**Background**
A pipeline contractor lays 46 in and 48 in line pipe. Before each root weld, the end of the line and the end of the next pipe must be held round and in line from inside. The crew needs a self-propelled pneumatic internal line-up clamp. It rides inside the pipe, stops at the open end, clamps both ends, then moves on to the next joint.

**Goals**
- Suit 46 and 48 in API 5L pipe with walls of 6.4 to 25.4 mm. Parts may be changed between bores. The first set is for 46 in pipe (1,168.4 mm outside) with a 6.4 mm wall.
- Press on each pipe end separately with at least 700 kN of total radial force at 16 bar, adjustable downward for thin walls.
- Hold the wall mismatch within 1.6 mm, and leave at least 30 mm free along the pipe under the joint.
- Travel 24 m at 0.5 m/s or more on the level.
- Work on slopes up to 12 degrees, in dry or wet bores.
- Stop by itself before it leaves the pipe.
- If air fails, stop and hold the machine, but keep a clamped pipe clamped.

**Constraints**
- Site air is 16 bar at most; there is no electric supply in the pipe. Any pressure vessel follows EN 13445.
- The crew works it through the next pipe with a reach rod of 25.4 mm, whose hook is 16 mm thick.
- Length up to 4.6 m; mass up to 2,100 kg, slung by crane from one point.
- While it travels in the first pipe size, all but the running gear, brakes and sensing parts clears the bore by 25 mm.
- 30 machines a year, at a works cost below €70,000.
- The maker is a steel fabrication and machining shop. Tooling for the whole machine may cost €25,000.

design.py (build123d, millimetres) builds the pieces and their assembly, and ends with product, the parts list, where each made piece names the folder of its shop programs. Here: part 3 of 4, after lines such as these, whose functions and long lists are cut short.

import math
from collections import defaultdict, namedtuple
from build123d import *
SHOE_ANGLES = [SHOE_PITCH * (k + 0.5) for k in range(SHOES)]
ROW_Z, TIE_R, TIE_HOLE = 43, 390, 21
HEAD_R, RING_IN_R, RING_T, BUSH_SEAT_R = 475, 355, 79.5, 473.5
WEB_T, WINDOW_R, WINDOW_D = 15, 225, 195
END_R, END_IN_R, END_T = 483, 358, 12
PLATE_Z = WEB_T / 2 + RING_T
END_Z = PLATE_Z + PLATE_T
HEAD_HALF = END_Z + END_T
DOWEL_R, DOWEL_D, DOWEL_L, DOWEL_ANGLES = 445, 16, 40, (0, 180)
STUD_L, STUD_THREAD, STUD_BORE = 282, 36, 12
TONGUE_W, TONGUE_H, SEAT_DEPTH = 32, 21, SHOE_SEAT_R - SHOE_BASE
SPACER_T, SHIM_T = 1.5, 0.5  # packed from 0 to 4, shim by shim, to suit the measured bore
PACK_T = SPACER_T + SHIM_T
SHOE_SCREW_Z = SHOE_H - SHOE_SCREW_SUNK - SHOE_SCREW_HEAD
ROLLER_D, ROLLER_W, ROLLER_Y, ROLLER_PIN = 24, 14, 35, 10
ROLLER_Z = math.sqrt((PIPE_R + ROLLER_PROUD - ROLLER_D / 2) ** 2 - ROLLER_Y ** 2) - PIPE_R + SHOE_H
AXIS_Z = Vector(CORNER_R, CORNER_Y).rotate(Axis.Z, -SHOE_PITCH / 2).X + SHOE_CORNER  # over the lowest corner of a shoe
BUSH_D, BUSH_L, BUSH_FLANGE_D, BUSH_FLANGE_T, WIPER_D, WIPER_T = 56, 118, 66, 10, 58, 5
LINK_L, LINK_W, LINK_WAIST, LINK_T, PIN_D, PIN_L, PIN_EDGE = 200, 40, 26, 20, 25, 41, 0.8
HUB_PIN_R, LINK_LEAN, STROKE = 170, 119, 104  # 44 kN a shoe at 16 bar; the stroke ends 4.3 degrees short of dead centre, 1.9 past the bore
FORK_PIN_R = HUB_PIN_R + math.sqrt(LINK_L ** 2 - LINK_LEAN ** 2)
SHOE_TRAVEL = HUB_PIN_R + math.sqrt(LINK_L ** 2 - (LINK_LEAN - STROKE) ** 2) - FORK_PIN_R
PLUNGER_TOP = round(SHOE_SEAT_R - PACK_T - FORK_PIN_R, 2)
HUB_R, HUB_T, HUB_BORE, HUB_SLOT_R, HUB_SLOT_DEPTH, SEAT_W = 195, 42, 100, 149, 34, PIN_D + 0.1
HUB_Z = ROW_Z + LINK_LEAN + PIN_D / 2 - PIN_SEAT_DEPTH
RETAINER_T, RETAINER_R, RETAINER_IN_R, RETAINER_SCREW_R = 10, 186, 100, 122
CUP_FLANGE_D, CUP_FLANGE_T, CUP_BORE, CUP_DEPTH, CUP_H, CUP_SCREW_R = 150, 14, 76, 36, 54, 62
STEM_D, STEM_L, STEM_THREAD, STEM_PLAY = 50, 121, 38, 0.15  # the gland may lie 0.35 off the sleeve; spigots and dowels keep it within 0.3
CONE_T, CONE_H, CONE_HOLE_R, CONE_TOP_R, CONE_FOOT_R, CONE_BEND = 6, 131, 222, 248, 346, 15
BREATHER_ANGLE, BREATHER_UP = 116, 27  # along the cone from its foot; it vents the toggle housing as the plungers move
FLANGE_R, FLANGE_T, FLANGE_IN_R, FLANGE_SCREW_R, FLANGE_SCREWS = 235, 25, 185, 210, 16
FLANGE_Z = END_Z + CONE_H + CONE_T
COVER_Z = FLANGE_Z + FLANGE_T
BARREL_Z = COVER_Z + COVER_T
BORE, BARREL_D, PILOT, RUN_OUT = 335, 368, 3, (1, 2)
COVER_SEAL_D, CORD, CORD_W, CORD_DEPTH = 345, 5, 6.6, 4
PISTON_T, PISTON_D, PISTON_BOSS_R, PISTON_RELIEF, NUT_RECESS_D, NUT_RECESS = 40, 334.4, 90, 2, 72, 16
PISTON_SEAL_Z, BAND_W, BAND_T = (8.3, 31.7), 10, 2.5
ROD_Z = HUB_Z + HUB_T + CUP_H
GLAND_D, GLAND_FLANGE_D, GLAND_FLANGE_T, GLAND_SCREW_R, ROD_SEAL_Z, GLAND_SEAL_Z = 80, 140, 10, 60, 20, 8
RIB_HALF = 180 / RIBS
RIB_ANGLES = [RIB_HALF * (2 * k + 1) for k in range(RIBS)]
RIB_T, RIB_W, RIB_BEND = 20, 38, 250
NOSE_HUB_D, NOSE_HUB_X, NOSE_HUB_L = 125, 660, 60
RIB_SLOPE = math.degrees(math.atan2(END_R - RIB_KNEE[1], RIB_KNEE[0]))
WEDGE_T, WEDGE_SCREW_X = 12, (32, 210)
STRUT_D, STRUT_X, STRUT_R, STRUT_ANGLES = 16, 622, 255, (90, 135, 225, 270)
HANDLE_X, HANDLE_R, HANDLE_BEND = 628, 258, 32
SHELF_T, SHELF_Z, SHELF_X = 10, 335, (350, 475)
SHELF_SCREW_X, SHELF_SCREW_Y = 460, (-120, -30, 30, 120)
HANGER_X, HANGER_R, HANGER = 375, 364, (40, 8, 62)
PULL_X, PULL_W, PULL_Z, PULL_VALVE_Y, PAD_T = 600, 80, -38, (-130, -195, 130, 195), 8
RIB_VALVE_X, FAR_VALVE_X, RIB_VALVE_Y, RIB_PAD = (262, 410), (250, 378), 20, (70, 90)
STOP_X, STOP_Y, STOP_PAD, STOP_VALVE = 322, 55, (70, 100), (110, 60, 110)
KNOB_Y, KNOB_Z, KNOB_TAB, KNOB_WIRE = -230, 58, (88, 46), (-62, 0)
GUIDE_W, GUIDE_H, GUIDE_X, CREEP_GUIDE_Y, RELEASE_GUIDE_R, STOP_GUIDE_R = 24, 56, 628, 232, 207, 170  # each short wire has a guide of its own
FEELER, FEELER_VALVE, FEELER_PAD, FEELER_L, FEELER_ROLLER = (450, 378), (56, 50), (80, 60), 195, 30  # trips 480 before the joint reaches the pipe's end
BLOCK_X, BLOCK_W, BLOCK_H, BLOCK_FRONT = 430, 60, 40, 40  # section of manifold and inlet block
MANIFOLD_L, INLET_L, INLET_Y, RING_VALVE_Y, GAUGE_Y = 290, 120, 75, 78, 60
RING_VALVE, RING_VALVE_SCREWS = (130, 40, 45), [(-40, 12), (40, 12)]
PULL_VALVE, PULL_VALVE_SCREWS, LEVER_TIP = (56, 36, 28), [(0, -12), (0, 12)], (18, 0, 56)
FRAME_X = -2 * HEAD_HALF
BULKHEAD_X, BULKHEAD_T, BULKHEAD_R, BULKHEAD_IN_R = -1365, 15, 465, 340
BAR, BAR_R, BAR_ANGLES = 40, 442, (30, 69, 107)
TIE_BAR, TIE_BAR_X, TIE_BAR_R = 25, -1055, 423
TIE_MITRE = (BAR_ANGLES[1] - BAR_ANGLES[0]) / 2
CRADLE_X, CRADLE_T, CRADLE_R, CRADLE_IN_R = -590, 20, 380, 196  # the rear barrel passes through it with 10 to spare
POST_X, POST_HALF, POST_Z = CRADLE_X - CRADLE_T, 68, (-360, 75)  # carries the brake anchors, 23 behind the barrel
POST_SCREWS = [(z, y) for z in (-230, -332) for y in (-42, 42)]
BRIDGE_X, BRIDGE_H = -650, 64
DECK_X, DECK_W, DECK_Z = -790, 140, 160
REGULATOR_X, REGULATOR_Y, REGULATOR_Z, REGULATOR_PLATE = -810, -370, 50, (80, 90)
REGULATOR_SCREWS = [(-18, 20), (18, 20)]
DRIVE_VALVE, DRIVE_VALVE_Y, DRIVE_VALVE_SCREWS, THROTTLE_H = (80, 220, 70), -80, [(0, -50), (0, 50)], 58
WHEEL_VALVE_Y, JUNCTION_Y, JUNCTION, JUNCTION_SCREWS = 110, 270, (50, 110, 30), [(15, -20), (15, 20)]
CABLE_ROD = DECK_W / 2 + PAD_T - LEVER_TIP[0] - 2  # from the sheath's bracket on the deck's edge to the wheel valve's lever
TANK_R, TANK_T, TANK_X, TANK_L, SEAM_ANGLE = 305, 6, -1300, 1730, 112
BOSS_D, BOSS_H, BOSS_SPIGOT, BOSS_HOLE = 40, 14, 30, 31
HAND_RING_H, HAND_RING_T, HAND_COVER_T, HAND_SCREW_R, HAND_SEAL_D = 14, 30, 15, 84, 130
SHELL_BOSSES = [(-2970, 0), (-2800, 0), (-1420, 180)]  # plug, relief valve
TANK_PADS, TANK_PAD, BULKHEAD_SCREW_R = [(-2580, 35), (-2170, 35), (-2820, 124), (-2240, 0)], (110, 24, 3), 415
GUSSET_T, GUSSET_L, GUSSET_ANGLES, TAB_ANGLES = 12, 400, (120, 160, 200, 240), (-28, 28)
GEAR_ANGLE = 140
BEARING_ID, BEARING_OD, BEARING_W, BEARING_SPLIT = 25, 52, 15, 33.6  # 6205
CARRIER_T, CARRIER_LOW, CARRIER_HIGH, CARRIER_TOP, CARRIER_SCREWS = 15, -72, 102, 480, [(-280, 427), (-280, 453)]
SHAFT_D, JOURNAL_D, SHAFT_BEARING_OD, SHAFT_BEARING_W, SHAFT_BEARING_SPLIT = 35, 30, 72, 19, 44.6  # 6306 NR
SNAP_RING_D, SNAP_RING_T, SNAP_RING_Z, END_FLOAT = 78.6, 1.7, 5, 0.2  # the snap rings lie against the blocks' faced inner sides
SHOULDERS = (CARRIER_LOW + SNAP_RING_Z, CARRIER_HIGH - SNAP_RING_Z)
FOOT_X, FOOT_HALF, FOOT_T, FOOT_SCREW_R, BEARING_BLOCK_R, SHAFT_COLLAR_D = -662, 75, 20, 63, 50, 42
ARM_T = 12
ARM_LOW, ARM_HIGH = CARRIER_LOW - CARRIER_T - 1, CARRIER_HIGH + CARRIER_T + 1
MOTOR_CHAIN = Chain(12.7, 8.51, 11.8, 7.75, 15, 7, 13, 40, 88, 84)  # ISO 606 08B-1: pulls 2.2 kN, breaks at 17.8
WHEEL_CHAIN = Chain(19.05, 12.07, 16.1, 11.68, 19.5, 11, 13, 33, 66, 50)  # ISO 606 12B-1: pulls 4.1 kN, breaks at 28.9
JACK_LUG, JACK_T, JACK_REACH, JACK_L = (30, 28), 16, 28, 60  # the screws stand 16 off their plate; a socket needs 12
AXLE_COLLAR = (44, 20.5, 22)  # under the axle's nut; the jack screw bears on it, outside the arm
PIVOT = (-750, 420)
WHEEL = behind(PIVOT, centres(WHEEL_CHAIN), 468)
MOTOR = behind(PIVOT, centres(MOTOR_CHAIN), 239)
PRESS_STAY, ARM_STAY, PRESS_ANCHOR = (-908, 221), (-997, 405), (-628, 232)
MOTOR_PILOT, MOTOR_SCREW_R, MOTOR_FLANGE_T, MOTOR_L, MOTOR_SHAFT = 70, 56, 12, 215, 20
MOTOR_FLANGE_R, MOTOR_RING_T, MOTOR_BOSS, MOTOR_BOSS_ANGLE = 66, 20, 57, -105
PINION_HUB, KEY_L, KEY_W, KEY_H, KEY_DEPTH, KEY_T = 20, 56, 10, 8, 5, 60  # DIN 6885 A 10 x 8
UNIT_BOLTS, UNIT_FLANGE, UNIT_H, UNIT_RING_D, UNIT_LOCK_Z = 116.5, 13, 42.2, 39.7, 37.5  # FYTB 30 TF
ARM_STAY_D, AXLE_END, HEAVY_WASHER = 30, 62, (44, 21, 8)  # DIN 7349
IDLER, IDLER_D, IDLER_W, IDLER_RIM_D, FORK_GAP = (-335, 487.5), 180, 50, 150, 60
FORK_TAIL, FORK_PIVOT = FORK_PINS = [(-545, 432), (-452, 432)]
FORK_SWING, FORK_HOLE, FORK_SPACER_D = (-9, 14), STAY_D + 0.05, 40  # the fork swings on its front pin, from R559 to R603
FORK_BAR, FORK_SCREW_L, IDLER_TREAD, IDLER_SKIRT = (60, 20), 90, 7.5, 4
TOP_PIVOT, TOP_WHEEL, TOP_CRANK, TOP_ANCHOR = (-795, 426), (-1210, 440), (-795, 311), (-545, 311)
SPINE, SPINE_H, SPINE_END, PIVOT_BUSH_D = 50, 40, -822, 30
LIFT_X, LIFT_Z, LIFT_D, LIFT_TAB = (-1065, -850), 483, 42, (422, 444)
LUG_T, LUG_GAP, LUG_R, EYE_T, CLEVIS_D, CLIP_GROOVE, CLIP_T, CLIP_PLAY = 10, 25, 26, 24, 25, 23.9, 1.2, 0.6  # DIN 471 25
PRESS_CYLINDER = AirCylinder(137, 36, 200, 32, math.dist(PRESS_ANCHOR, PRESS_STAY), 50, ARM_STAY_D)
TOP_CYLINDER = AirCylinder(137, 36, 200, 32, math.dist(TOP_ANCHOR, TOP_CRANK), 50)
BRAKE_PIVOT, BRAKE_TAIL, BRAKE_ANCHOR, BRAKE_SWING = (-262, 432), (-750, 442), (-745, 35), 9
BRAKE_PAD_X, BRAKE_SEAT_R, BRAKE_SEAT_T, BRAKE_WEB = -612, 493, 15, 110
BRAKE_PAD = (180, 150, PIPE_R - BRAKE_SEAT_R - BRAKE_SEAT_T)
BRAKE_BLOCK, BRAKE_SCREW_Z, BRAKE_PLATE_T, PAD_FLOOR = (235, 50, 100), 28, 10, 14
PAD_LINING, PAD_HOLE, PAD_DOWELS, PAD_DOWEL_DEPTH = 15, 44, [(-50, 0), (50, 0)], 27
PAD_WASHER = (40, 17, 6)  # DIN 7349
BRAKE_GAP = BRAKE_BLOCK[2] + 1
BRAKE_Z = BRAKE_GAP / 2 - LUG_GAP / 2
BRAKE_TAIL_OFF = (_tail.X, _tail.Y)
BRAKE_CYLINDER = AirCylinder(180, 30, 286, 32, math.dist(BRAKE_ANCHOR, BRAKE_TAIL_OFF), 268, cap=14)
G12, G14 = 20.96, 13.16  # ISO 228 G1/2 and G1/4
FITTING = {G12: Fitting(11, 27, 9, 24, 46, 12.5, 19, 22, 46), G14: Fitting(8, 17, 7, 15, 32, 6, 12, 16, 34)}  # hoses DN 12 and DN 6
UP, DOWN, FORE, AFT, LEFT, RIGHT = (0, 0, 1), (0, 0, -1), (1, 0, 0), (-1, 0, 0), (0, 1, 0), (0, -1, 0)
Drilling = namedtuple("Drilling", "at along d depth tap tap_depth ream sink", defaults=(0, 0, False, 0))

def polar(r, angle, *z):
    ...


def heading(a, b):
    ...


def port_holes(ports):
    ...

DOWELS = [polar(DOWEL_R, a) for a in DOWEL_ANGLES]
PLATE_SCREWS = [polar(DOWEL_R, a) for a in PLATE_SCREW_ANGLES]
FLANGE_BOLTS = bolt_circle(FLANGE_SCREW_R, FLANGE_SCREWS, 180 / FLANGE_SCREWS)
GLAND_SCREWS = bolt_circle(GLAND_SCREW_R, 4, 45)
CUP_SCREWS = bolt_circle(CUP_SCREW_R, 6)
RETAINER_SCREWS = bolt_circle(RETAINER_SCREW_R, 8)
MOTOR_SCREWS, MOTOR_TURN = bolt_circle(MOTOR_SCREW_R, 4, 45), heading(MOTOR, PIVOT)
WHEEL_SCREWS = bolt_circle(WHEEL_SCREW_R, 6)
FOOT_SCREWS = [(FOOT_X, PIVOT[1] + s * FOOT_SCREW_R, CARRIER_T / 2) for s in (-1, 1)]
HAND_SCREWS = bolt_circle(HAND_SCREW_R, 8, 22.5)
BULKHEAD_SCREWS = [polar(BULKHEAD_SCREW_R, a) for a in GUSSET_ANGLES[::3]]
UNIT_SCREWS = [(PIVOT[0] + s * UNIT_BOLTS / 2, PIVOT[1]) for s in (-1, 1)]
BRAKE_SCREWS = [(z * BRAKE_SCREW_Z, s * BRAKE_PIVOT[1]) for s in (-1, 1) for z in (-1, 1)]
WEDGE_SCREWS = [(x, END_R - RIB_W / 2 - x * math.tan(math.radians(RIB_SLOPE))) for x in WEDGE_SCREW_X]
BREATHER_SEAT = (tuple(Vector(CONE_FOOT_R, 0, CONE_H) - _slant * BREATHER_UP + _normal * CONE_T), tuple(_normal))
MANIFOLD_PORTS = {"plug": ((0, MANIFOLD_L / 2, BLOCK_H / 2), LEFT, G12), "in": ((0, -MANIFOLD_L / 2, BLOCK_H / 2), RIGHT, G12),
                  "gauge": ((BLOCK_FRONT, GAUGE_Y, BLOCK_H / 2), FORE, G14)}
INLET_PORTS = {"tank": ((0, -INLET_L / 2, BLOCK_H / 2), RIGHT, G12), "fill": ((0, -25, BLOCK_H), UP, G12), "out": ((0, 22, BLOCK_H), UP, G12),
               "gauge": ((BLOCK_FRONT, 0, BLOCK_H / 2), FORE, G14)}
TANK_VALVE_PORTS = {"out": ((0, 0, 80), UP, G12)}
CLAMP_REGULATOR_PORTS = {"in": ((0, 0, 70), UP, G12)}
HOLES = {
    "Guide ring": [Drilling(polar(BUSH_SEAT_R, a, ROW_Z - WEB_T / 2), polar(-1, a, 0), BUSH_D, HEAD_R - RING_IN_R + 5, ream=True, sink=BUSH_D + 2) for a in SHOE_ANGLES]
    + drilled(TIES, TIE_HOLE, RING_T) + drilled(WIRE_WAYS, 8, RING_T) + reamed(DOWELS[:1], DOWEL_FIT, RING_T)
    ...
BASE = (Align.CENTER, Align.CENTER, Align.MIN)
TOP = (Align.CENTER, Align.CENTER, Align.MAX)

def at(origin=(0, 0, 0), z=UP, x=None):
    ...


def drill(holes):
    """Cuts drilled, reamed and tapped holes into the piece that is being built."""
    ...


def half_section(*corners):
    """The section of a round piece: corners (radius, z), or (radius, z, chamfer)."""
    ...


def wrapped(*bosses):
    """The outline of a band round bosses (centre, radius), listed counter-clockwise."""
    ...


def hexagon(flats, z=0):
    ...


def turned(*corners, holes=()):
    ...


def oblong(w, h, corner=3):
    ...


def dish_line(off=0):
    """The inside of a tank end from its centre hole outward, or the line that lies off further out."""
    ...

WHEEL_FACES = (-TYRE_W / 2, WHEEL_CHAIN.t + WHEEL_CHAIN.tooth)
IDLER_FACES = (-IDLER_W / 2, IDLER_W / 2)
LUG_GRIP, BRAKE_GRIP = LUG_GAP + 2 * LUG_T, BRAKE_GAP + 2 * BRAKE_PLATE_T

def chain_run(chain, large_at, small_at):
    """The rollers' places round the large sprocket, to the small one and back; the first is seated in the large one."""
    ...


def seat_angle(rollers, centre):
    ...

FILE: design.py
def screwed_in(size, *body, holes=()):
    """A part with a pipe thread and a hexagon; body is the round part above them."""
    f = FITTING[size]
    with BuildPart() as part:
        Cylinder(size / 2, f.stud, align=TOP)
        extrude(hexagon(f.flats), f.collar)
        if body:
            revolve(half_section((0, f.collar), (body[0][0], f.collar), *body, (0, body[-1][1])), Axis.Z)
        if holes:
            drill(holes)
    return part.part


def port_valve(ports, height=48):
    """A small valve that stands in a G1/2 port on its swivel stud."""
    stud, collar = screwed_in(G12), FITTING[G12].collar
    with BuildPart() as valve:
        add(stud)
        extrude(Plane.XY.offset(collar) * oblong(48, 32, 2), height - collar)
        drill(port_holes(ports))
    return valve.part


def make_tank_valve():
    body = screwed_in(G12, (16, 80, 2), holes=port_holes(TANK_VALVE_PORTS))
    with BuildPart() as valve:
        add(body)
        with Locations((20, 0, 42)):
            Cylinder(7, 20, rotation=(0, 90, 0))
        with Locations((30, 0, 32)):
            Box(4, 18, 100, align=BASE)
    return valve.part


def make_clamp_regulator():
    stud = screwed_in(G12, (11, 20))
    with BuildPart() as regulator:
        add(stud)
        extrude(Plane.XY.offset(20) * oblong(50, 50, 4), 50)
        with Locations(at((25, 0, 45), FORE)):
            Cylinder(23, 22, align=BASE)
            Cylinder(17, 50, align=BASE)
        drill(port_holes(CLAMP_REGULATOR_PORTS))
    return regulator.part


def hose_nipple(size):
    """A male adaptor, and on it the swivel nut of the hose's end."""
    f = FITTING[size]
    neck, r = f.collar + 5, f.ferrule / 2
    stem = screwed_in(size, (r - 2, neck), (r, neck), (r, f.length, 1))
    with BuildPart() as nipple:
        add(stem)
        extrude(hexagon(f.flats, f.collar + 2), f.collar + 2)
        drill([Drilling((0, 0, f.length), DOWN, f.bore, f.length + f.stud), Drilling((0, 0, f.length), DOWN, f.hose + 1, 10)])
    return nipple.part


def hose_elbow(size):
    f = FITTING[size]
    stem = screwed_in(size, (f.ferrule / 2 + 1, f.knee + f.ferrule / 2 + 2, 1.5))
    with BuildPart() as elbow:
        add(stem)
        with BuildSketch(Plane.YZ):
            with Locations((0, f.knee)):
                Circle(f.ferrule / 2)
        extrude(amount=f.reach)
        mouth = (f.reach, 0, f.knee)
        drill([Drilling((0, 0, -f.stud), UP, f.bore + 1, f.stud + f.knee + 2), Drilling(mouth, AFT, f.bore, f.reach - 2), Drilling(mouth, AFT, f.hose + 1, 10)])
    return elbow.part


TAIL_L, TAIL_THREAD, CRIMP_L = 58, 12, 26


def make_hose_tail():
    with BuildPart() as tail:
        extrude(hexagon(24), 18)
        revolve(half_section((0, 18), (10, 18), (10, 24), (12, 24), (12, TAIL_L, 1), (0, TAIL_L)), Axis.Z)
        Cylinder(10, TAIL_THREAD, align=BASE, mode=Mode.SUBTRACT)
        drill([Drilling((0, 0, TAIL_L), DOWN, STUD_BORE, TAIL_L), Drilling((0, 0, TAIL_L), DOWN, FITTING[G12].hose + 1, 10)])
    return tail.part


def make_coupling():
    return turned((6.5, -30), (9.5, -30), (9.5, 0), (12, 0, 1), (12, -38), (9, -38), (9, -44), (14, -44, 1), (14, -58, 1), (12, -58), (12, -66), (15, -66, 1), (15, -104, 2), (6.5, -104))


def make_cable_knob():
    with BuildPart() as knob:
        revolve(half_section((0, 0), (2.6, 0), (2.6, -PAD_T - 2), (5, -PAD_T - 2), (5, 0), (5, 22), (12, 22, 3), (12, 34, 3), (0, 34)), Axis.Z)
        extrude(hexagon(17), 6)
    return knob.part


def make_snap_hook():
    """The hook with the crimp sleeve by which it hangs on its wire."""
    bow = [wrapped(((0, -36), 7 - inset), ((0, -70), 14 - inset)) for inset in (0, 4.5)]
    with BuildPart() as hook:
        with BuildSketch(Plane.XZ):
            add(bow[0])
            add(bow[1], mode=Mode.SUBTRACT)
        extrude(amount=2.5, both=True)
        fillet(hook.edges().filter_by(Axis.Y, reverse=True), 1.8)
        Cylinder(4.5, 32, align=TOP)
        Cylinder(1.5, CRIMP_L + 2, align=TOP, mode=Mode.SUBTRACT)
    return hook.part


def make_wire_ball():
    with BuildPart() as terminal:
        Cylinder(4.5, 32, align=TOP)
        with Locations((0, 0, -36)):
            Sphere(8)
        Cylinder(1.5, CRIMP_L + 2, align=TOP, mode=Mode.SUBTRACT)
    return terminal.part


def make_line_knob():
    """A line of the reach rod is tied round its neck."""
    return turned((1.5, 0), (8, 0, 1), (8, -18, 1), (4.5, -20), (4.5, -28), (8, -30, 1), (8, -44, 2), (0, -44), (0, -CRIMP_L - 2), (1.5, -CRIMP_L - 2))


def make_stop_pull():
    """A mushroom knob with a neck, round which a line of the reach rod is tied."""
    return turned((1.5, 0), (8, 0, 1), (8, -22), (20, -26), (20, -38, 6), (0, -38), (0, -CRIMP_L - 2), (1.5, -CRIMP_L - 2))


def make_cable_end():
    with BuildPart() as end:
        revolve(half_section((0, -CABLE_ROD - 12), (2.5, -CABLE_ROD - 12, 0.5), (2.5, -CABLE_ROD), (4, -CABLE_ROD), (4, 8 - CABLE_ROD), (2.5, 8 - CABLE_ROD),
                             (2.5, -PAD_T - 6), (5, -PAD_T - 6, 0.8), (5, CRIMP_L, 1), (2.6, CRIMP_L), (2.6, 8), (0, 8)), Axis.Z)
        extrude(hexagon(17), 6)
    return end.part


# ================================================================ where every copy stands, in the order of assembly
PLACES, BODY_OF = defaultdict(list), {}
joins, joints, loops, couples, stops, drives, cables, order = [], [], [], [], [], [], [], []
AXIS = Pos(0, 0, AXIS_Z)
SIDES = {"right": 1, "left": -1}


def put(piece, place, body="frame"):
    PLACES[piece].append(place)
    name = f"{piece}-{len(PLACES[piece])}"
    BODY_OF[name] = body
    return name


def place_of(copy):
    piece, _, number = copy.rpartition("-")
    return PLACES[piece][int(number) - 1]


def point(frame, p=(0, 0, 0)):
    return [round(v, 9) for v in (frame * Pos(*p)).position]


def way(frame, v=UP):
    return [round(c, 12) for c in (frame * Pos(*v)).position - frame.position]


def join(how, piece, *others):
    joins.extend([piece, other, how] for other in others)


def group(name):
    order.append({"group": name, "steps": []})
    return order[-1]["steps"]


def fit(steps, copies, frame=None, *moves):
    """One step; the moves lead from the copies' place outward, in the given frame."""
    step = {"put": [copies] if isinstance(copies, str) else list(copies)}
    if len(moves) == 1:
        step |= {"from": way(frame, tuple(Vector(*moves[0]).normalized())), "travel": round(Vector(*moves[0]).length)}
    elif moves:
        step["path"] = [way(frame, move) for move in moves]
    steps.append(step)
    return copies


def screws(steps, piece, face, points, travel, body="frame"):
    """Copies that go in square to a face. Screws in tapped holes take thread locker, pipe threads sealant."""
    return fit(steps, [put(piece, face * Pos(*p), body) for p in points], face, (0, 0, travel))


def joint(name, kind, on, frame, span=None, axis=UP):
    joints.append({"name": name, "type": kind, "on": on, "moves": name, "at": point(frame), "axis": way(frame, axis)} | ({"range": span} if span else {}))


def loop(first, second, frame):
    loops.append({"between": [first, second], "at": point(frame), "axis": way(frame)})


def clock(angle):
    """X along the pipe, Z outward at this angle."""
    return AXIS * Rot(angle, 0, 0)


def station(x, facing=1):
    """Z along the pipe, X up."""
    return AXIS * at((x, 0, 0), (facing, 0, 0), UP)


def slab(frame, t0, t1, side=1):
    """For a plate drawn as (x, radius) that fills t0 to t1 across a radial plane."""
    return frame * at((0, max(side * t0, side * t1), 0), RIGHT, FORE)


def across(frame, centre, t, side=1, turn=0):
    """Z across a radial plane, at (x, radius)."""
    x, r = polar(1, turn)
    return frame * at((centre[0], side * t, centre[1]), (0, side, 0), (x, 0, r))


def bearing(steps, place, shaft, housing, *moves):
    inner, outer = put("Bearing inner", place, BODY_OF[shaft]), put("Bearing outer", place, BODY_OF[housing])
    join("press", inner, shaft)
    join("press", outer, housing)
    fit(steps, [inner, outer], place, *moves)


def pin_and_clip(steps, piece, middle, grip, body, pin_moves, clip_moves):
    pin = fit(steps, put(piece, middle * Pos(0, 0, grip / 2), body), middle, *pin_moves)
    clip = fit(steps, put("Circlip", middle * Pos(0, 0, -grip / 2 - CLIP_PLAY - CLIP_T), body), middle, *clip_moves)
    join("snap", clip, pin)


def air_cylinder(kind, name, frame, spec, arm, span):
    """Barrel and rod between the frame and an arm."""
    barrel, rod = put(f"{kind} cylinder", frame, f"{name} cylinder"), put(f"{kind} rod", frame, name)
    joint(f"{name} cylinder", "hinge", "frame", frame)
    joint(name, "slide", f"{name} cylinder", frame * Pos(spec.end, 0, 0), span, FORE)
    loop(name, arm, frame * Pos(spec.length, 0, 0))
    return barrel, rod


def wheel(name, kind, place, faces, on):
    """Hub, tyre, axle, two bearings and their spacers, built aside."""
    steps = group(name)
    hub = fit(steps, put(f"{kind} hub", place, name))
    tyre = put(f"{kind} tyre", place, name)
    if kind == "Drive":
        join("glue", fit(steps, tyre, place, (0, 0, -120)), hub)
    else:
        join("overmould", tyre, hub)
        steps.append({"put": [tyre], "in_place": "poured"})
    axle = fit(steps, put(f"{kind} axle", place, on), place, (0, 0, 260))
    bearing(steps, place * Pos(0, 0, faces[0]), axle, hub, (0, 0, -160))
    bearing(steps, place * Pos(0, 0, faces[1] - BEARING_W), axle, hub, (0, 0, 160))
    low, high = ("Inner spacer", "Outer spacer") if kind == "Drive" else ["Idler spacer"] * 2
    fit(steps, put(low, place * Pos(0, 0, faces[0]) * Rot(180, 0, 0), on), place, (0, 0, -120))
    fit(steps, put(high, place * Pos(0, 0, faces[1]), on), place, (0, 0, 120))
    joint(name, "hinge", on, place)
    return steps

def build_half(end, facing):
    """One row of shoes with its toggles and its cylinder."""
    half, piston = station(-HEAD_HALF, facing), f"{end} ring"
    level = lambda z: half * Pos(0, 0, z)
    under = lambda z: level(z) * Rot(180, 0, 0)
    joint(piston, "slide", "frame", level(COVER_Z), [0, STROKE], DOWN)

    steps = group(f"{end} housing")  # MAG fillet welds; stress-relieved, then faced, bored and drilled as one
    head_plate = fit(steps, put("Head plate", level(PLATE_Z)))
    cone = fit(steps, put("Cone", under(END_Z + CONE_H) * Rot(0, 0, -BREATHER_ANGLE)), half, (0, 0, 60))
    join("weld", cone, head_plate, fit(steps, put("Cone flange", level(FLANGE_Z)), half, (0, 0, 60)))
    screws(steps, "Breather", place_of(cone) * at(*BREATHER_SEAT), [(0, 0)], 30)

    steps = group(f"{end} cover")
    gland = fit(steps, put("Gland", level(COVER_Z - GLAND_FLANGE_T)))
    join("snap", fit(steps, put("Rod seal", level(COVER_Z + ROD_SEAL_Z)), half, (0, 0, 40)), gland)  # O-rings are flexed into their grooves
    join("snap", fit(steps, put("Gland seal", level(COVER_Z + GLAND_SEAL_Z)), half, (0, 0, 50)), gland)
    cover = fit(steps, put("Inner cover", level(COVER_Z)), half, (0, 0, 60))
    screws(steps, "Screw M8x25", under(COVER_Z - GLAND_FLANGE_T), GLAND_SCREWS, 40)
    fit(steps, put("Cover seal", level(BARREL_Z - PILOT - CORD_DEPTH / 2)), half, (0, 0, 30))

    steps = group(f"{end} piston")
    piston_z = BARREL_Z + STROKE
    disc = fit(steps, put("Piston", level(piston_z), piston))
    join("snap", fit(steps, put("Wear band", level(piston_z + (PISTON_T - BAND_W) / 2 + 0.15), piston), half, (0, 0, 50)), disc)
    for z, out in zip(PISTON_SEAL_Z, (-30, 30)):
        join("snap", fit(steps, put("Piston seal", level(piston_z + z), piston), half, (0, 0, out)), disc)

    steps = group(f"{end} hub")
    fit(steps, put("Toggle hub", level(HUB_Z), piston))
    fit(steps, put("Hub cup", level(HUB_Z + HUB_T), piston), half, (0, 0, 40))
    screws(steps, "Screw M12x35", level(HUB_Z + HUB_T + CUP_FLANGE_T), CUP_SCREWS, 90, piston)
    fit(steps, put("Piston rod", level(ROD_Z), piston), half, (0, 0, 80))
    fit(steps, put("Guide stem", level(HUB_Z + HUB_T + CUP_DEPTH - STEM_L), piston), half, (0, 0, -110))  # with thread locker, like the piston nut

    rays = [(f"{end} shoe {k + 1}", f"{end} link {k + 1}", half * Rot(0, 0, a)) for k, a in enumerate(SHOE_ANGLES)]
    radial = lambda ray, r: ray * at((r, 0, ROW_Z), FORE, DOWN)
    for shoe, link, ray in rays:
        inner, outer = (HUB_PIN_R, ROW_Z + LINK_LEAN), (FORK_PIN_R, ROW_Z)
        eye = across(ray, inner, 0, turn=heading(inner, outer))
        steps = group(link)
        bar = fit(steps, put("Link", eye * Pos(0, 0, -LINK_T / 2), link))
        join("press", bar, *screws(steps, "Link bush", place_of(bar), [(0, 0), (LINK_L, 0)], 40, link))
        plunger = fit(steps, put("Plunger", radial(ray, FORK_PIN_R), shoe), ray, (80, 0, 0))
        join("press", plunger, *screws(steps, "Link pin", eye, [(LINK_L, 0, -PIN_L / 2)], 60, shoe))  # centred by the stop in the anvil
        screws(steps, "Link pin", eye, [(0, 0, -PIN_L / 2)], 60, piston)
        joint(link, "hinge", piston, eye)
        joint(shoe, "slide", "frame", radial(ray, BUSH_SEAT_R - BUSH_L / 2), [0, round(SHOE_TRAVEL, 2)])
        loop(link, shoe, eye * Pos(LINK_L, 0, 0))

        steps = group(shoe)
        seat = radial(ray, FORK_PIN_R + PLUNGER_TOP + PACK_T - SEAT_DEPTH)
        block = fit(steps, put("Shoe", seat, shoe))
        fit(steps, [put("Shoe roller", seat * at((-ROLLER_W / 2, s * ROLLER_Y, ROLLER_Z), FORE), shoe) for s in (-1, 1)], seat, (0, 0, 40))
        join("press", block, *screws(steps, "Roller pin", seat * at((-22.5, 0, ROLLER_Z), FORE, LEFT), [(-ROLLER_Y, 0), (ROLLER_Y, 0)], 60, shoe))

    steps = group(f"{end} half")
    ring = fit(steps, put("Guide ring", level(WEB_T / 2)))
    for shoe, link, ray in rays:
        bush = fit(steps, put("Guide bush", radial(ray, BUSH_SEAT_R)), ray, (150, 0, 0))
        join("press", bush, ring, fit(steps, put("Wiper", radial(ray, BUSH_SEAT_R + BUSH_FLANGE_T - WIPER_T)), ray, (40, 0, 0)))
    for shoe, link, ray in rays:
        fit(steps, f"@{link}", ray, (-162, 0, 0), (0, 0, -260))
    # The retainer rises on a stand: its slots comb the links and its face carries their pins, all at one lean, while the hub comes down.
    fit(steps, put("Pin retainer", level(HUB_Z - RETAINER_T), piston), half, (0, 0, -200))
    fit(steps, f"@{end} hub", half, (0, 0, 150))
    screws(steps, "Screw M10x25", under(HUB_Z - RETAINER_T), RETAINER_SCREWS, 200, piston)
    fit(steps, f"@{end} housing", half, (0, 0, 400))
    join("press", head_plate, *screws(steps, "Dowel", level(END_Z - DOWEL_L), DOWELS, 60))
    screws(steps, "Sunk screw M10x25", level(END_Z - 0.3), PLATE_SCREWS, 60)
    fit(steps, f"@{end} cover", half, (0, 0, 230))
    fit(steps, put("Stud seal", level(piston_z + 12), piston), half, (0, 0, 60))
    fit(steps, f"@{end} piston", half, (0, 0, 80))
    fit(steps, put("Piston nut", level(piston_z + PISTON_T - NUT_RECESS), piston), half, (0, 0, 40))
    barrel = fit(steps, put("Barrel", level(BARREL_Z - PILOT)), half, (0, 0, 200))
    screws(steps, "Screw M16x75", level(BARREL_Z + FLANGE_T), FLANGE_BOLTS, 230)
    for shoe, link, ray in rays:
        top = radial(ray, FORK_PIN_R + PLUNGER_TOP)
        fit(steps, put("Shoe spacer", top, shoe), top, (0, 0, 60))
        fit(steps, put("Shoe shim", top * Pos(0, 0, SPACER_T), shoe), top, (0, 0, 60))
        fit(steps, f"@{shoe}", top, (0, 0, 60))
        screws(steps, "Shoe screw", top, [(0, 0, PACK_T - SEAT_DEPTH + SHOE_SCREW_Z)], 70, shoe)

    stops.extend([{"joint": piston, "at": 0, "between": [disc, barrel]}, {"joint": piston, "at": STROKE, "between": [disc, cover]}])
    thrust = math.pi / 4 * BORE ** 2 / 10  # newtons a bar
    drives.append({"joint": piston, "by": [barrel, disc], "rated": round(12 * thrust), "peak": round(16 * thrust), "speed": 100})


def build_nose():
    steps = group("nose")  # MAG fillet welds, in a jig
    ring = fit(steps, put("Nose ring", station(-END_T)))
    ribs = {a: fit(steps, put("Nose rib", slab(clock(a), -RIB_T / 2, RIB_T / 2)), clock(a), (100, 0, 100)) for a in RIB_ANGLES}
    join("weld", ring, *ribs.values())
    join("weld", fit(steps, put("Nose hub", station(NOSE_HUB_X)), AXIS, (100, 0, 0)), *ribs.values())
    struts = {a: fit(steps, put("Nose strut", clock(a) * Pos(STRUT_X, 0, STRUT_R)), clock(a), (0, 0, 250)) for a in STRUT_ANGLES}
    for a, strut in struts.items():
        join("weld", strut, ribs[a - RIB_HALF], ribs[a + RIB_HALF])
    join("weld", fit(steps, put("Handle", AXIS * Pos(HANDLE_X, 0, 0)), AXIS, (0, 0, 250)), ribs[RIB_HALF], ribs[360 - RIB_HALF])
    tab = station(STRUT_X - STRUT_D / 2 - PAD_T) * Pos(KNOB_Z, -KNOB_Y, 0)
    join("weld", fit(steps, put("Knob tab", tab), AXIS, (-700, 0, 0)), struts[90])
    pulls = AXIS * Pos(PULL_X, 0, PULL_Z)
    shelf = fit(steps, put("Pull shelf", pulls), AXIS, (-700, 0, 0))
    join("weld", shelf, struts[90], struts[270])
    near, low, high = RIB_ANGLES[1], RIB_ANGLES[-3], RIB_ANGLES[-2]
    behind_struts = STRUT_X - STRUT_D / 2 - PAD_T
    guides = [(station(x) * Pos(PULL_Z + PAD_T + GUIDE_H, -y), shelf) for x, y in ((GUIDE_X, PULL_VALVE_Y[0]), (GUIDE_X, PULL_VALVE_Y[2]), (behind_struts, CREEP_GUIDE_Y))]
    guides += [(clock(225) * at((behind_struts, 0, RELEASE_GUIDE_R), FORE, DOWN), struts[225]),
               (clock(high) * at((GUIDE_X, -RIB_T / 2 - GUIDE_H, STOP_GUIDE_R), FORE, RIGHT), ribs[high])]
    for place, base in guides:
        join("weld", fit(steps, put("Wire guide", place), AXIS, (-700, 0, 0)), base)
    for a in (0, 180):
        hangers = []
        for s in (-1, 1):
            frame = clock(a + s * RIB_HALF)
            hangers.append(fit(steps, put("Hanger", slab(frame, RIB_T / 2, RIB_T / 2 + HANGER[1], -s)), frame, (0, 0, 150)))
            join("weld", hangers[-1], ribs[(a + s * RIB_HALF) % 360])
        join("weld", fit(steps, put("Nose shelf", clock(a) * Pos(0, 0, SHELF_Z)), clock(a), (-200, 0, 0), (0, 0, -200), (-350, 0, 0)), *hangers)
    pads = []
    for a, x in [*[(near, x) for x in RIB_VALVE_X], *[(low, x) for x in FAR_VALVE_X], (high, STOP_X)]:
        piece, y = ("Stop pad", STOP_Y) if a == high else ("Rib pad", RIB_VALVE_Y)
        pads.append(clock(a) * Pos(0, 0, END_R) * Rot(0, RIB_SLOPE, 0) * Pos(x, -y, -RIB_W) * Rot(180, 0, 0))
        join("weld", fit(steps, put(piece, pads[-1]), pads[-1], (0, 130, 0), (0, 0, -200)), ribs[a])
    feeler = across(clock(low), FEELER, RIB_T / 2, turn=90)
    join("weld", fit(steps, put("Feeler pad", feeler), feeler, (150, 0, 0)), ribs[low])

    for a in RIB_ANGLES:
        fit(steps, put("Wedge", slab(clock(a), RIB_T / 2, RIB_T / 2 + WEDGE_T, -1)), clock(a), (0, 0, 120))
        screws(steps, "Bolt M10x30", clock(a) * at((0, -RIB_T / 2 - WEDGE_T, 0), RIGHT, FORE), WEDGE_SCREWS, 50)
    fit(steps, put("Towing eye", AXIS * Pos(NOSE_HUB_X + NOSE_HUB_L, 0, 0)), AXIS, (60, 0, 0))
    screws(steps, "Bolt M20x90", station(NOSE_HUB_X, -1), [(0, 0)], 800)
    screws(steps, "Cable knob", tab, [(0, 0, PAD_T)], 80)

    seat = feeler * Pos(0, 0, PAD_T)
    fit(steps, [put("Feeler valve", seat), put("Feeler lever", seat, "feeler")], seat, (150, 0, 0))
    screws(steps, "Screw M5x35", seat * Pos(0, 0, PULL_VALVE[2]), PULL_VALVE_SCREWS, 60)
    joint("feeler", "hinge", "frame", seat * Pos(0, 0, PULL_VALVE[2]), [-80, 80])
    joints[-1]["holds_by"] = "load"  # the bore lays it over; past the pipe's end it springs upright

    # Pull valves 1 to 4 bleed the ring valves' pilots. On the ribs, 5 creeps back, 6 runs forward, 7 releases the brakes and 8 creeps forward.
    seats = [pulls * Pos(-8, y, PAD_T) for y in PULL_VALVE_Y] + [pad * Pos(0, 0, PAD_T) for pad in pads]
    for seat in seats:
        fit(steps, put("Stop valve" if seat is seats[-1] else "Pull valve", seat), seat, (0, 0, 30), (-60, 0, 0), (0, 0, 110), (-700, 0, 0))
        screws(steps, "Screw M5x35", seat * Pos(0, 0, PULL_VALVE[2]), PULL_VALVE_SCREWS, 125)
    screws(steps, "Stop button", seats[-1] * Rot(180, 0, 0), [(0, 0)], 80)
    manifold = AXIS * Pos(BLOCK_X, 0, SHELF_Z - BLOCK_H)
    fit(steps, put("Manifold", manifold), AXIS, (0, 0, -100), (-550, 0, 0))
    screws(steps, "Screw M8x50", manifold * Rot(180, 0, 0), [(SHELF_SCREW_X - BLOCK_X, y) for y in SHELF_SCREW_Y[::3]], 70)
    for y in (RING_VALVE_Y, -RING_VALVE_Y):  # front ring, rear ring
        seat = manifold * at((BLOCK_FRONT - BLOCK_W, y, BLOCK_H / 2), AFT, RIGHT)
        fit(steps, put("Ring valve", seat), AXIS, (0, 0, -100), (-500, 0, 0))
        screws(steps, "Screw M6x55", seat * Pos(0, 0, RING_VALVE[2]), RING_VALVE_SCREWS, 80)
    for name, piece in (("gauge", "Gauge"), ("plug", "Plug")):
        screws(steps, piece, manifold * at(*MANIFOLD_PORTS[name][:2]), [(0, 0)], 60)
    screws(steps, "Clamp regulator", manifold * at(*MANIFOLD_PORTS["in"][:2], AFT), [(0, 0)], 300)
    floor = AXIS * Pos(0, 0, -SHELF_Z)
    fit(steps, put("Inlet block", floor * Pos(BLOCK_X, -INLET_Y, 0)), AXIS, (0, 0, 60), (-550, 0, 0))
    screws(steps, "Screw M8x50", floor, [(SHELF_SCREW_X, y, BLOCK_H) for y in SHELF_SCREW_Y[:2]], 70)
    fit(steps, put("Gauge", place_of("Inlet block-1") * at(*INLET_PORTS["gauge"][:2])), AXIS, (15, 0, 0), (0, 0, -200))
    fit(steps, put("Service unit", floor * Pos(SHELF_SCREW_X, INLET_Y, 0)), AXIS, (0, 0, 60), (-550, 0, 0))
    fit(steps, [put("Screw M8x16", floor * Pos(SHELF_SCREW_X, y, 5)) for y in SHELF_SCREW_Y[2:]], AXIS, (0, 0, 330), (-550, 0, 0))


def build_tank():
    # Butt welds, radiographed. The wall needs 3.4 of its 6; the inside is blasted and lined with epoxy through the handholes.
    steps = group("tank")
    shell = fit(steps, put("Tank shell", station(TANK_X - TANK_L) * Rot(0, 0, SEAM_ANGLE)))
    handholes, bosses = [], [clock(a) * Pos(x, 0, TANK_R) for x, a in SHELL_BOSSES]
    for x, out in ((TANK_X, 1), (TANK_X - TANK_L, -1)):
        place = station(x + out * (dish_line() @ 1).Y, -out)
        seat = place * Pos(0, 0, (dish_line(TANK_T) @ 0).Y) * Rot(180, 0, 0)
        join("weld", fit(steps, put("Tank end", place), place, (0, 0, -60)), shell, fit(steps, put("Handhole ring", seat), seat, (0, 0, 40)))
        handholes.append(seat * Pos(0, 0, HAND_RING_H))
    for seat in bosses:
        join("weld", fit(steps, put("Tank boss", seat), seat, (0, 0, 40)), shell)
    for x, a in TANK_PADS:
        join("weld", fit(steps, put("Tank pad", clock(a) * Pos(x, 0, TANK_R)), clock(a), (0, 0, 40)), shell)
    return shell, handholes, bosses


def close_tank(steps, handholes, bosses):
    """After the last weld, the water test at 25 bar and the lining."""
    for face, piece in zip(handholes, ("Tank valve", "Plug")):
        screws(steps, "Handhole seal", face, [(0, 0, CORD_DEPTH / 2)], 30)
        screws(steps, "Handhole cover", face, [(0, 0)], 60)
        screws(steps, "Bolt M10x30", face * Pos(0, 0, HAND_COVER_T), HAND_SCREWS, 60)
        screws(steps, piece, face, [(0, 0, HAND_COVER_T)], 180)
    for boss, piece in zip(bosses, ("Plug", "Relief valve", "Drain cock")):
        screws(steps, piece, boss, [(0, 0, BOSS_H)], 200)


def weld_frame(steps, shell):
    """MAG fillet welds, in a jig. The carriers' roots and the cradle's ends are welded through; their bevels aren't drawn"""
    ring = fit(steps, put("Frame ring", station(FRAME_X)))
    bars = {s * a: put("Frame bar", clock(s * a) * at((BULKHEAD_X, 0, BAR_R), FORE, UP)) for s in (1, -1) for a in BAR_ANGLES}
    join("weld", ring, *fit(steps, list(bars.values()), AXIS, (-100, 0, 0)))
    top, middle, low = [(bars[a], bars[-a]) for a in BAR_ANGLES]
    cradle = fit(steps, put("Cradle", station(CRADLE_X)), AXIS, (-850, 0, 0))
    join("weld", cradle, *low)
    carriers = {}
    for s in (1, -1):
        frame = clock(s * GEAR_ANGLE)
        for t in (CARRIER_LOW - CARRIER_T, CARRIER_HIGH):
            carriers[s, t] = fit(steps, put("Carrier", slab(frame, t, t + CARRIER_T, s)), frame, (0, 0, 260))
            join("weld", carriers[s, t], ring, cradle)
        bar = put("Fork bar", frame * at((FORK_TAIL[0], 0, CARRIER_TOP), UP, (0, s, 0)))
        join("weld", fit(steps, bar, frame, (0, 0, 60)), carriers[s, CARRIER_LOW - CARRIER_T], carriers[s, CARRIER_HIGH])
        for e in (-1, 1):
            join("weld", fit(steps, put("Press lug", slab(frame, LUG_GAP / 2, LUG_GAP / 2 + LUG_T, e)), AXIS, (-850, 0, 0)), cradle)
    deck = fit(steps, put("Valve deck", AXIS * Pos(DECK_X, 0, DECK_Z - SHELF_T)), AXIS, (-700, 0, 0))
    bracket = AXIS * at((REGULATOR_X, REGULATOR_Y, DECK_Z + REGULATOR_Z), RIGHT, FORE)
    join("weld", deck, *middle, fit(steps, put("Regulator plate", bracket), AXIS, (0, 0, 300)))
    abutment = AXIS * at((DECK_X + DECK_W / 2, WHEEL_VALVE_Y, DECK_Z + LEVER_TIP[2]), FORE, UP)
    join("weld", fit(steps, put("Cable bracket", abutment), AXIS, (0, 0, 350)), deck)
    bridge = fit(steps, put("Bridge", station(BRIDGE_X)), AXIS, (0, 0, 120))
    spine = fit(steps, put("Spine", AXIS * Pos(0, 0, TOP_PIVOT[1])), AXIS, (0, 0, 100))
    join("weld", bridge, *top, spine)
    join("weld", spine, ring, *[fit(steps, put("Top lug", slab(AXIS, LUG_GAP / 2, LUG_GAP / 2 + LUG_T, e)), AXIS, (0, e * 80, 0), (0, 0, 200)) for e in (-1, 1)])
    join("weld", fit(steps, put("Lifting eye", slab(AXIS, -CRADLE_T / 2, CRADLE_T / 2)), AXIS, (0, 0, 60)), spine)
    for s, a, b in zip((1, -1), top, middle):
        frame = clock(s * (BAR_ANGLES[0] + TIE_MITRE))
        join("weld", fit(steps, put("Cross tie", frame * Pos(TIE_BAR_X, 0, TIE_BAR_R)), frame, (0, 0, 100)), a, b)
    bulkhead = fit(steps, put("Bulkhead", station(BULKHEAD_X - BULKHEAD_T)), AXIS, (-60, 0, 0))
    join("weld", bulkhead, *bars.values())
    for piece, angles, out in (("Gusset", GUSSET_ANGLES, [(-60, 0, 0)]), ("Tank tab", TAB_ANGLES, [(0, 0, -60), (-120, 0, 0)])):
        for a in angles:
            join("weld", fit(steps, put(piece, slab(clock(a), -GUSSET_T / 2, GUSSET_T / 2)), clock(a), *out), bulkhead, shell)
    fit(steps, "@tank", AXIS, (-700, 0, 0))
    return spine


def build_post():
    steps = group("post")  # MAG fillet welds
    post = fit(steps, put("Anchor post", station(POST_X)))
    for z in (BRAKE_Z - LUG_GAP / 2 - LUG_T, BRAKE_Z + LUG_GAP / 2):
        join("weld", fit(steps, put("Brake anchor", AXIS * Pos(0, 0, z)), AXIS, (-60, 0, 0)), post)


def build_idler(side, s):
    frame, outer = clock(s * GEAR_ANGLE), FORK_GAP / 2 + ARM_T
    wheel(f"{side} idler", "Idler", across(frame, IDLER, 0), IDLER_FACES, "frame")
    steps = group(f"{side} fork")
    fit(steps, f"@{side} idler")
    for e in (-1, 1):
        fit(steps, put("Fork plate", slab(frame, FORK_GAP / 2, outer, e)), frame, (0, e * 60, 0))
        screws(steps, "Lock nut", across(frame, IDLER, outer, e), [(0, 0)], 40)


def mount_idler(steps, side, s):
    """The fork swings on its front pin; the screw in the bar bears on its tail, and sets the height of the head."""
    frame = clock(s * GEAR_ANGLE)
    inward = (15, 0, 0), (0, 0, -450), (700, 0, 0)
    on_pins = lambda piece, t, e, *moves: fit(steps, [put(piece, across(frame, p, t, e)) for p in FORK_PINS], frame, *moves)
    on_pins("Short spacer", CARRIER_LOW, s, *inward)
    on_pins("Fork spacer", CARRIER_HIGH - FORK_GAP, s, *inward)
    fit(steps, f"@{side} fork", frame, *inward)
    on_pins("Fork spacer", -FORK_GAP / 2, s, (0, 0, -25), *inward)
    on_pins("Fork pin", 0, s, (0, s * 300, 0))
    for t, e in ((CARRIER_HIGH + CARRIER_T, s), (CARRIER_T - CARRIER_LOW, -s)):
        on_pins("Heavy washer", t, e, (0, e * 60, 0))
        on_pins("Lock nut", t + HEAVY_WASHER[2], e, (0, e * 60, 0))
    screws(steps, "Fork screw", frame, [(FORK_TAIL[0], 0, FORK_TAIL[1] + FORK_SPACER_D / 2 + FORK_SCREW_L)], 80)
    screws(steps, "Nut M16", frame, [(FORK_TAIL[0], 0, CARRIER_TOP + FORK_BAR[1])], 80)


def lock_hub(steps, hub, shaft_d, *way_out):
    hole = HOLES[hub.rpartition("-")[0]][0]
    out = -Vector(*hole.along)
    seat = place_of(hub) * at(out * (shaft_d / 2 + 8) + Vector(0, 0, hole.at[2]), out)
    fit(steps, put("Set screw", seat, BODY_OF[hub]), AXIS, way(seat, (0, 0, 70)), *way_out)


def build_drive(side, s):
    """The drive wheel with its sprocket, and the motor with its own."""
    frame, arm = clock(s * GEAR_ANGLE), f"{side} arm"
    hub = across(frame, WHEEL, 0, s, seat_angle(chain_run(WHEEL_CHAIN, WHEEL, PIVOT), WHEEL))
    steps = wheel(f"{side} wheel", "Drive", hub, WHEEL_FACES, arm)
    large = fit(steps, put("Wheel sprocket", hub * Pos(0, 0, WHEEL_CHAIN.t), f"{side} wheel"), hub, (0, 0, 130))
    screws(steps, "Screw M10x25", hub * Pos(0, 0, WHEEL_FACES[1]), WHEEL_SCREWS, 130, f"{side} wheel")

    steps = group(f"{side} motor")
    rotor = across(frame, MOTOR, 0, s, seat_angle(chain_run(MOTOR_CHAIN, PIVOT, MOTOR), MOTOR))
    motor = fit(steps, [put("Air motor", across(frame, MOTOR, ARM_HIGH + ARM_T, s, MOTOR_TURN), arm), put("Motor shaft", rotor * Pos(0, 0, ARM_HIGH + ARM_T), f"{side} motor")])
    small = fit(steps, put("Motor sprocket", rotor * Pos(0, 0, MOTOR_CHAIN.t), f"{side} motor"), rotor, (0, 0, -50))
    lock_hub(steps, small, MOTOR_SHAFT)
    joint(f"{side} motor", "hinge", arm, rotor * Pos(0, 0, ARM_HIGH + ARM_T))
    # 2 kW at 330 rpm is 58 N m; the chains give 7.8 to 1 at 92 %; the motor starts with 1.5 times its rated torque.
    drives.append({"joint": f"{side} wheel", "by": motor, "rated": 415, "peak": 620, "speed": 254})
    return large, small


def mount_drive(steps, side, s, large, small):
    frame, arm, counter = clock(s * GEAR_ANGLE), f"{side} arm", f"{side} countershaft"
    on_shaft = lambda t: across(frame, PIVOT, t, s)
    turned_over = lambda t: on_shaft(t) * Rot(180, 0, 0)
    outward, outboard = (0, 0, 220), lambda d: (0, s * d, 0)

    bench = []  # the countershaft is built up complete, under the press
    order.insert(0, {"group": counter, "steps": bench})
    shaft = fit(bench, put("Countershaft", on_shaft(0), counter))
    join("press", fit(bench, put("Key", on_shaft(KEY_T) * at((SHAFT_D / 2 - KEY_DEPTH, 0, 0), FORE, UP), counter), AXIS, (30, 0, 0)), shaft)
    pinion, gear = [fit(bench, put(piece, turned_over(chain.t + chain.tooth), counter), frame, outboard(160))
                    for piece, chain in (("Pinion sprocket", WHEEL_CHAIN), ("Counter sprocket", MOTOR_CHAIN))]
    for hub in (pinion, gear):
        lock_hub(bench, hub, SHAFT_D)
    fit(bench, put("Shaft sleeve", on_shaft(SHOULDERS[0]), counter), frame, outboard(-190))
    fit(bench, put("Shaft ring", on_shaft(MOTOR_CHAIN.t + MOTOR_CHAIN.tooth), counter), frame, outboard(100))
    seats = turned_over(SHOULDERS[0]), on_shaft(SHOULDERS[1])
    blocks = [seat * Pos(0, 0, SNAP_RING_Z + CARRIER_T) * Rot(180, 0, 0) * Pos(*PIVOT).inverse() for seat in seats]
    for end, place, seat in zip(("inner", "outer"), blocks, seats):
        name, pressing = f"{side} {end} block", []
        order.insert(0, {"group": name, "steps": pressing})
        block = fit(pressing, put("Bearing block", place))
        inner, outer = fit(pressing, [put("Shaft bearing inner", seat, counter), put("Shaft bearing outer", seat)], seat, (0, 0, -40))
        join("press", outer, block)
        join("press", inner, shaft)
        fit(bench, f"@{name}", seat, (0, 0, 100))
    fit(steps, f"@{counter}", frame, (-50, 0, 0), outward)
    for place in blocks:
        fit(steps, [put("Screw M8x40", place * at(p, AFT) * Pos(0, 0, FOOT_T)) for p in FOOT_SCREWS], frame, (-170, 0, 0))
    joint(counter, "hinge", "frame", on_shaft(0))
    joint(arm, "hinge", "frame", on_shaft(0))

    anchor = across(frame, PRESS_ANCHOR, 0, s, heading(PRESS_ANCHOR, PRESS_STAY))
    cylinder = fit(steps, air_cylinder("Press", f"{side} press", anchor, PRESS_CYLINDER, arm, [-36, 14]), frame, (-70, 0, 0), (-150, 0, 75), (0, 0, 350))
    pin_and_clip(steps, "Anchor pin", anchor, LUG_GRIP, "frame", [(0, 0, 450)], [(0, 0, -30)])
    # The out-stroke stop is set so that the tail runs on the pipe's axis: -8 in 46 in pipe, +5 in 48 in.
    drives.append({"joint": f"{side} press", "by": list(cylinder), "rated": 14700, "peak": 19600, "speed": 100})

    def close_side(piece, t, e, *jacked):
        """A side plate with its jack screws and its flange bearing; e is the way that it faces."""
        face, name, welding = across(frame, PIVOT, t + ARM_T, e), f"{side} {piece.lower()}", []
        order.insert(0, {"group": name, "steps": welding})
        side_plate = fit(welding, put(piece, slab(frame, t, t + ARM_T, e), arm))
        tips = [across(frame, centre, t + ARM_T / 2, e, heading(centre, PIVOT)) * at((radius, 0, out * (ARM_T / 2 + JACK_T)), FORE, (0, 0, out)) for centre, radius, out in jacked]
        for tip in tips:
            join("weld", fit(welding, put("Jack lug", tip * Pos(0, 0, JACK_REACH), arm), tip, (40, 0, 0)), side_plate)
        for tip in tips:
            screws(welding, "Nut M10", tip * Rot(0, 0, 30), [(0, 0, JACK_REACH + ARM_T)], 40, arm)
            screws(welding, "Bolt M10x60", tip * Rot(0, 0, 30), [(0, 0, JACK_L)], 70, arm)
        fit(steps, f"@{name}", frame, (0, e * 80, 0), (0, 0, 450))
        unit = fit(steps, [put("Flange bearing", face, arm), put("Bearing insert", face * Rot(0, 0, 90 + 90 * e), counter)], frame, (0, e * 45, 0), outward)
        lock_hub(steps, unit[1], JOURNAL_D)
        for part, z in (("Washer M10", UNIT_FLANGE), ("Bolt M10x25", UNIT_FLANGE + 2)):
            fit(steps, [put(part, face * Pos(x - PIVOT[0], 0, z), arm) for x, _ in UNIT_SCREWS], frame, (0, e * 28, 0), outward)

    def nuts(t, e):
        fit(steps, put("Axle collar", across(frame, WHEEL, t + ARM_T, e), arm), frame, (0, e * 54, 0), outward)
        seats = (WHEEL, AXLE_COLLAR[2]), (PRESS_STAY, 0), (ARM_STAY, 0)
        fit(steps, [put("Lock nut", across(frame, p, t + ARM_T + washer, e), arm) for p, washer in seats], frame, (0, e * 30, 0), (0, 0, 400))

    axle_jack = WHEEL, AXLE_COLLAR[0] / 2, 1
    close_side("Arm plate", -ARM_LOW, -s, axle_jack)
    fit(steps, put("Arm stay", across(frame, PRESS_STAY, 0, s), arm), frame, outboard(600))
    fit(steps, put("Arm stay", across(frame, ARM_STAY, 0, s), arm), frame, outboard(42), outward)
    fit(steps, f"@{side} wheel", frame, outboard(65), (0, 0, 300))
    nuts(-ARM_LOW, -s)
    close_side("Motor plate", ARM_HIGH, s, axle_jack, (MOTOR, MOTOR_FLANGE_R, -1))
    nuts(ARM_HIGH, s)
    fit(steps, put("Motor ring", across(frame, MOTOR, ARM_HIGH - MOTOR_RING_T, s, MOTOR_TURN), arm), frame, outboard(-25), (75, 0, -170))
    fit(steps, f"@{side} motor", frame, outboard(60), (0, 0, 30), outboard(400))
    screws(steps, "Screw M8x40", across(frame, MOTOR, ARM_HIGH + ARM_T + MOTOR_FLANGE_T, s, MOTOR_TURN), MOTOR_SCREWS, 40, arm)
    for piece, chain, follower, driver, pair in (("Wheel chain", WHEEL_CHAIN, counter, f"{side} wheel", [pinion, large]),
                                                 ("Motor chain", MOTOR_CHAIN, f"{side} motor", counter, [small, gear])):
        t = chain.t + chain.tooth / 2
        links = put(piece, slab(frame, t, t, s), arm)
        steps.append({"put": [links], "in_place": "threaded"})  # closed by its connecting link; bare, as it runs only inside the pipe
        couples.append({"follows": follower, "drive": driver, "ratio": chain.large / chain.small, "between": pair, "belt": links})


def build_brake(side, s):
    frame, arm = AXIS * Rot(180 if s > 0 else 0, 0, 0), f"{side} brake arm"  # Y points at this side's wall
    swung = frame * Pos(*BRAKE_PIVOT) * Rot(0, 0, BRAKE_SWING) * Pos(*BRAKE_PIVOT).inverse()
    upright = lambda p, z=0: AXIS * Pos(p[0], -s * p[1], z)
    seat = swung * at((BRAKE_PAD_X, BRAKE_SEAT_R, 0), LEFT, FORE)
    steps = group(f"{side} pad")
    back = fit(steps, put("Pad back", seat * Pos(0, 0, BRAKE_SEAT_T), arm))
    join("overmould", fit(steps, put("Brake pad", place_of(back), arm), seat, (0, 0, 40)), back)
    steps = group(f"{side} brake")
    seat_plate = fit(steps, put("Pad seat", seat, arm))
    web_x = BRAKE_PAD_X + BRAKE_PAD[0] / 2 - 2 * BRAKE_PLATE_T
    web = fit(steps, put("Brake web", swung * at((web_x, BRAKE_SEAT_R - BRAKE_WEB / 2, 0), FORE, LEFT), arm), swung, (0, -40, 0))
    join("weld", web, seat_plate)
    for z, out in ((BRAKE_GAP / 2, 60), (-BRAKE_GAP / 2 - BRAKE_PLATE_T, -60)):
        join("weld", fit(steps, put("Brake plate", swung * Pos(0, 0, z), arm), swung, (0, 0, out)), seat_plate, web)
    join("press", seat_plate, *screws(steps, "Dowel", seat, PAD_DOWELS, 40, arm))
    fit(steps, f"@{side} pad", seat, (0, 0, 60))
    screws(steps, "Pad washer", seat, [(0, 0, BRAKE_SEAT_T + PAD_FLOOR)], 80, arm)
    screws(steps, "Screw M16x35", seat, [(0, 0, BRAKE_SEAT_T + PAD_FLOOR + PAD_WASHER[2])], 110, arm)
    fit(steps, put("Brake block", upright((0, BRAKE_PIVOT[1]))), AXIS, (260, 0, 0))
    pin_and_clip(steps, "Brake pin", upright(BRAKE_PIVOT), BRAKE_GRIP, arm, [(0, 0, 160)], [(0, 0, -40)])
    anchor = upright(BRAKE_ANCHOR, BRAKE_Z) * Rot(0, 0, -s * heading(BRAKE_ANCHOR, BRAKE_TAIL_OFF)) * Rot(180, 0, 0)
    fit(steps, put("Brake spacer", upright(BRAKE_TAIL_OFF, -BRAKE_GAP / 2), arm), AXIS, (-80, 0, 0))
    joint(arm, "hinge", "frame", upright(BRAKE_PIVOT))
    cylinder = fit(steps, air_cylinder("Brake", f"{side} brake", anchor, BRAKE_CYLINDER, arm, [0, 100]), anchor, (-100, 0, 0))
    pin_and_clip(steps, "Brake pin", upright(BRAKE_TAIL_OFF), BRAKE_GRIP, arm, [(0, 0, 210)], [(0, 0, -40)])
    # The pad meets the bore at 76. The quick exhaust on the port dumps the 2 l in 0.2 s, and the pilot line takes 0.05 s.
    drives.append({"joint": f"{side} brake", "by": list(cylinder), "rated": 8500, "peak": 16000, "speed": 300})

def build_top_arm():
    """All that lies between the plates but the two stays."""
    wheel("top wheel", "Idler", across(AXIS, TOP_WHEEL, 0), IDLER_FACES, "top arm")
    steps = group("top roller")
    fit(steps, put("Top roller", station(LIFT_X[0] + ARM_T / 2 + 0.5) * Pos(LIFT_Z, 0, 0), "top arm"))  # turns freely in its lugs
    for x, out in zip(LIFT_X, (-40, 40)):
        fit(steps, put("Roller lug", station(x - ARM_T / 2), "top arm"), AXIS, (out, 0, 0))


def mount_top_arm(steps, spine):
    outer, above = FORK_GAP / 2 + ARM_T, (0, 0, 260)
    for e in (-1, 1):
        join("press", fit(steps, put("Pivot bush", across(AXIS, TOP_PIVOT, SPINE / 2, e)), AXIS, (0, e * 60, 0), above), spine)
    anchor = across(AXIS, TOP_ANCHOR, 0, 1, 180)
    joint("top arm", "hinge", "frame", across(AXIS, TOP_PIVOT, 0))
    cylinder = fit(steps, air_cylinder("Top", "top lift", anchor, TOP_CYLINDER, "top arm", [0, 25]), AXIS, (-350, 0, 0), above)
    pin_and_clip(steps, "Anchor pin", anchor, LUG_GRIP, "frame", [(0, 0, 450)], [(0, 0, -450)])
    # At 12 bar the wheel bears with 4.1 kN and, with the tail's weight, presses each drive tyre on with 5.2 kN: the rated pull needs a friction of 0.64.
    drives.append({"joint": "top lift", "by": list(cylinder), "rated": 14700, "peak": 19600, "speed": 100})
    fit(steps, [put("Top stay", across(AXIS, p, 0), "top arm") for p in (TOP_PIVOT, TOP_CRANK)], AXIS, (0, 500, 0))
    for e in (1, -1):
        fit(steps, put("Top plate", slab(AXIS, FORK_GAP / 2, outer, e), "top arm"), AXIS, (0, e * 60, 0), above)
        if e > 0:
            fit(steps, "@top wheel", AXIS, (0, -50, 0), above)
            fit(steps, "@top roller", AXIS, (0, -20, 0), above)
        fit(steps, [put("Lock nut", across(AXIS, p, outer, e), "top arm") for p in (TOP_PIVOT, TOP_WHEEL, TOP_CRANK)], AXIS, (0, e * 60, 0))


def mount_valves(steps):
    deck = AXIS * Pos(DECK_X, 0, DECK_Z)
    for piece, y, height, screw, points in (("Drive valve", DRIVE_VALVE_Y, DRIVE_VALVE[2], "Screw M8x80", DRIVE_VALVE_SCREWS),
                                            ("Wheel valve", WHEEL_VALVE_Y, PULL_VALVE[2], "Screw M5x35", PULL_VALVE_SCREWS),
                                            ("Junction block", JUNCTION_Y, JUNCTION[2], "Screw M6x40", JUNCTION_SCREWS)):
        fit(steps, put(piece, deck * Pos(0, y, 0)), AXIS, (0, 0, 60), (0, 700, 0))
        screws(steps, screw, deck * Pos(0, y, height), points, 90)
    abutment = place_of("Cable bracket-1") * Pos(0, 0, PAD_T)
    screws(steps, "Cable end", abutment, [(0, 0)], 600)
    screws(steps, "Nut M5", abutment * Rot(180, 0, 0), [(0, 0, CABLE_ROD + 4)], 60)
    regulator = AXIS * Pos(REGULATOR_X, REGULATOR_Y, DECK_Z + REGULATOR_Z)
    fit(steps, put("Regulator", regulator), AXIS, (0, 0, 300))
    screws(steps, "Screw M8x16", regulator * at((0, -PAD_T, 0), RIGHT, FORE), REGULATOR_SCREWS, 120)


def build_bay():
    shell, handholes, bosses = build_tank()
    sprockets = {}
    for side, s in SIDES.items():
        build_idler(side, s)
        sprockets[side] = build_drive(side, s)
        build_brake(side, s)
    build_top_arm()
    build_post()
    steps = group("bay")
    spine = weld_frame(steps, shell)
    close_tank(steps, handholes, bosses)
    for piece, z in (("Washer M10", 0), ("Bolt M10x16", 2)):
        screws(steps, piece, station(BULKHEAD_X + z), BULKHEAD_SCREWS, 60)
        for s in SIDES.values():
            fit(steps, [put(piece, across(clock(s * GEAR_ANGLE), p, CARRIER_HIGH + CARRIER_T + z, s)) for p in CARRIER_SCREWS], clock(s * GEAR_ANGLE), (0, s * 200, 0))
    fit(steps, "@post", AXIS, (-10, 0, 0), (0, 0, -600))
    screws(steps, "Screw M16x40", station(POST_X, -1), POST_SCREWS, 90)
    mount_valves(steps)
    mount_top_arm(steps, spine)
    for side, s in SIDES.items():
        mount_idler(steps, side, s)
        mount_drive(steps, side, s, *sprockets[side])
    for side, s in SIDES.items():
        fit(steps, f"@{side} brake", AXIS, (0, -s * 520, 0))
        pin_and_clip(steps, "Anchor pin", AXIS * Pos(BRAKE_ANCHOR[0], -s * BRAKE_ANCHOR[1], BRAKE_Z), LUG_GRIP, "frame", [(0, 0, 75), (600, 0, 0)], [(0, 0, -60)])
    screws(steps, "Sunk screw M12x30", station(FRAME_X + END_T - 0.31), BRAKE_SCREWS, 60)


def stud_way(angle, facing, travel=34):
    """Off the tie bolt circle: along the pipe, round to the nearest gap between ribs or bars, and out."""
    gaps = [a - RIB_HALF for a in RIB_ANGLES] if facing > 0 else (15, 50, 75, 102.6, 116, 175)
    gap = min([*gaps, *[360 - a for a in gaps]], key=lambda a: abs(a - angle))
    out = next((a for a in (90, 270) if abs(gap - a) < 20), gap)  # level, past a brake
    here, there = (Vector(*point(clock(a), (0, 0, TIE_R))) for a in (angle, gap))
    return (facing * travel, 0, 0), tuple(there - here + Vector(facing, 0, 0)), way(clock(out), (0, 0, 260))
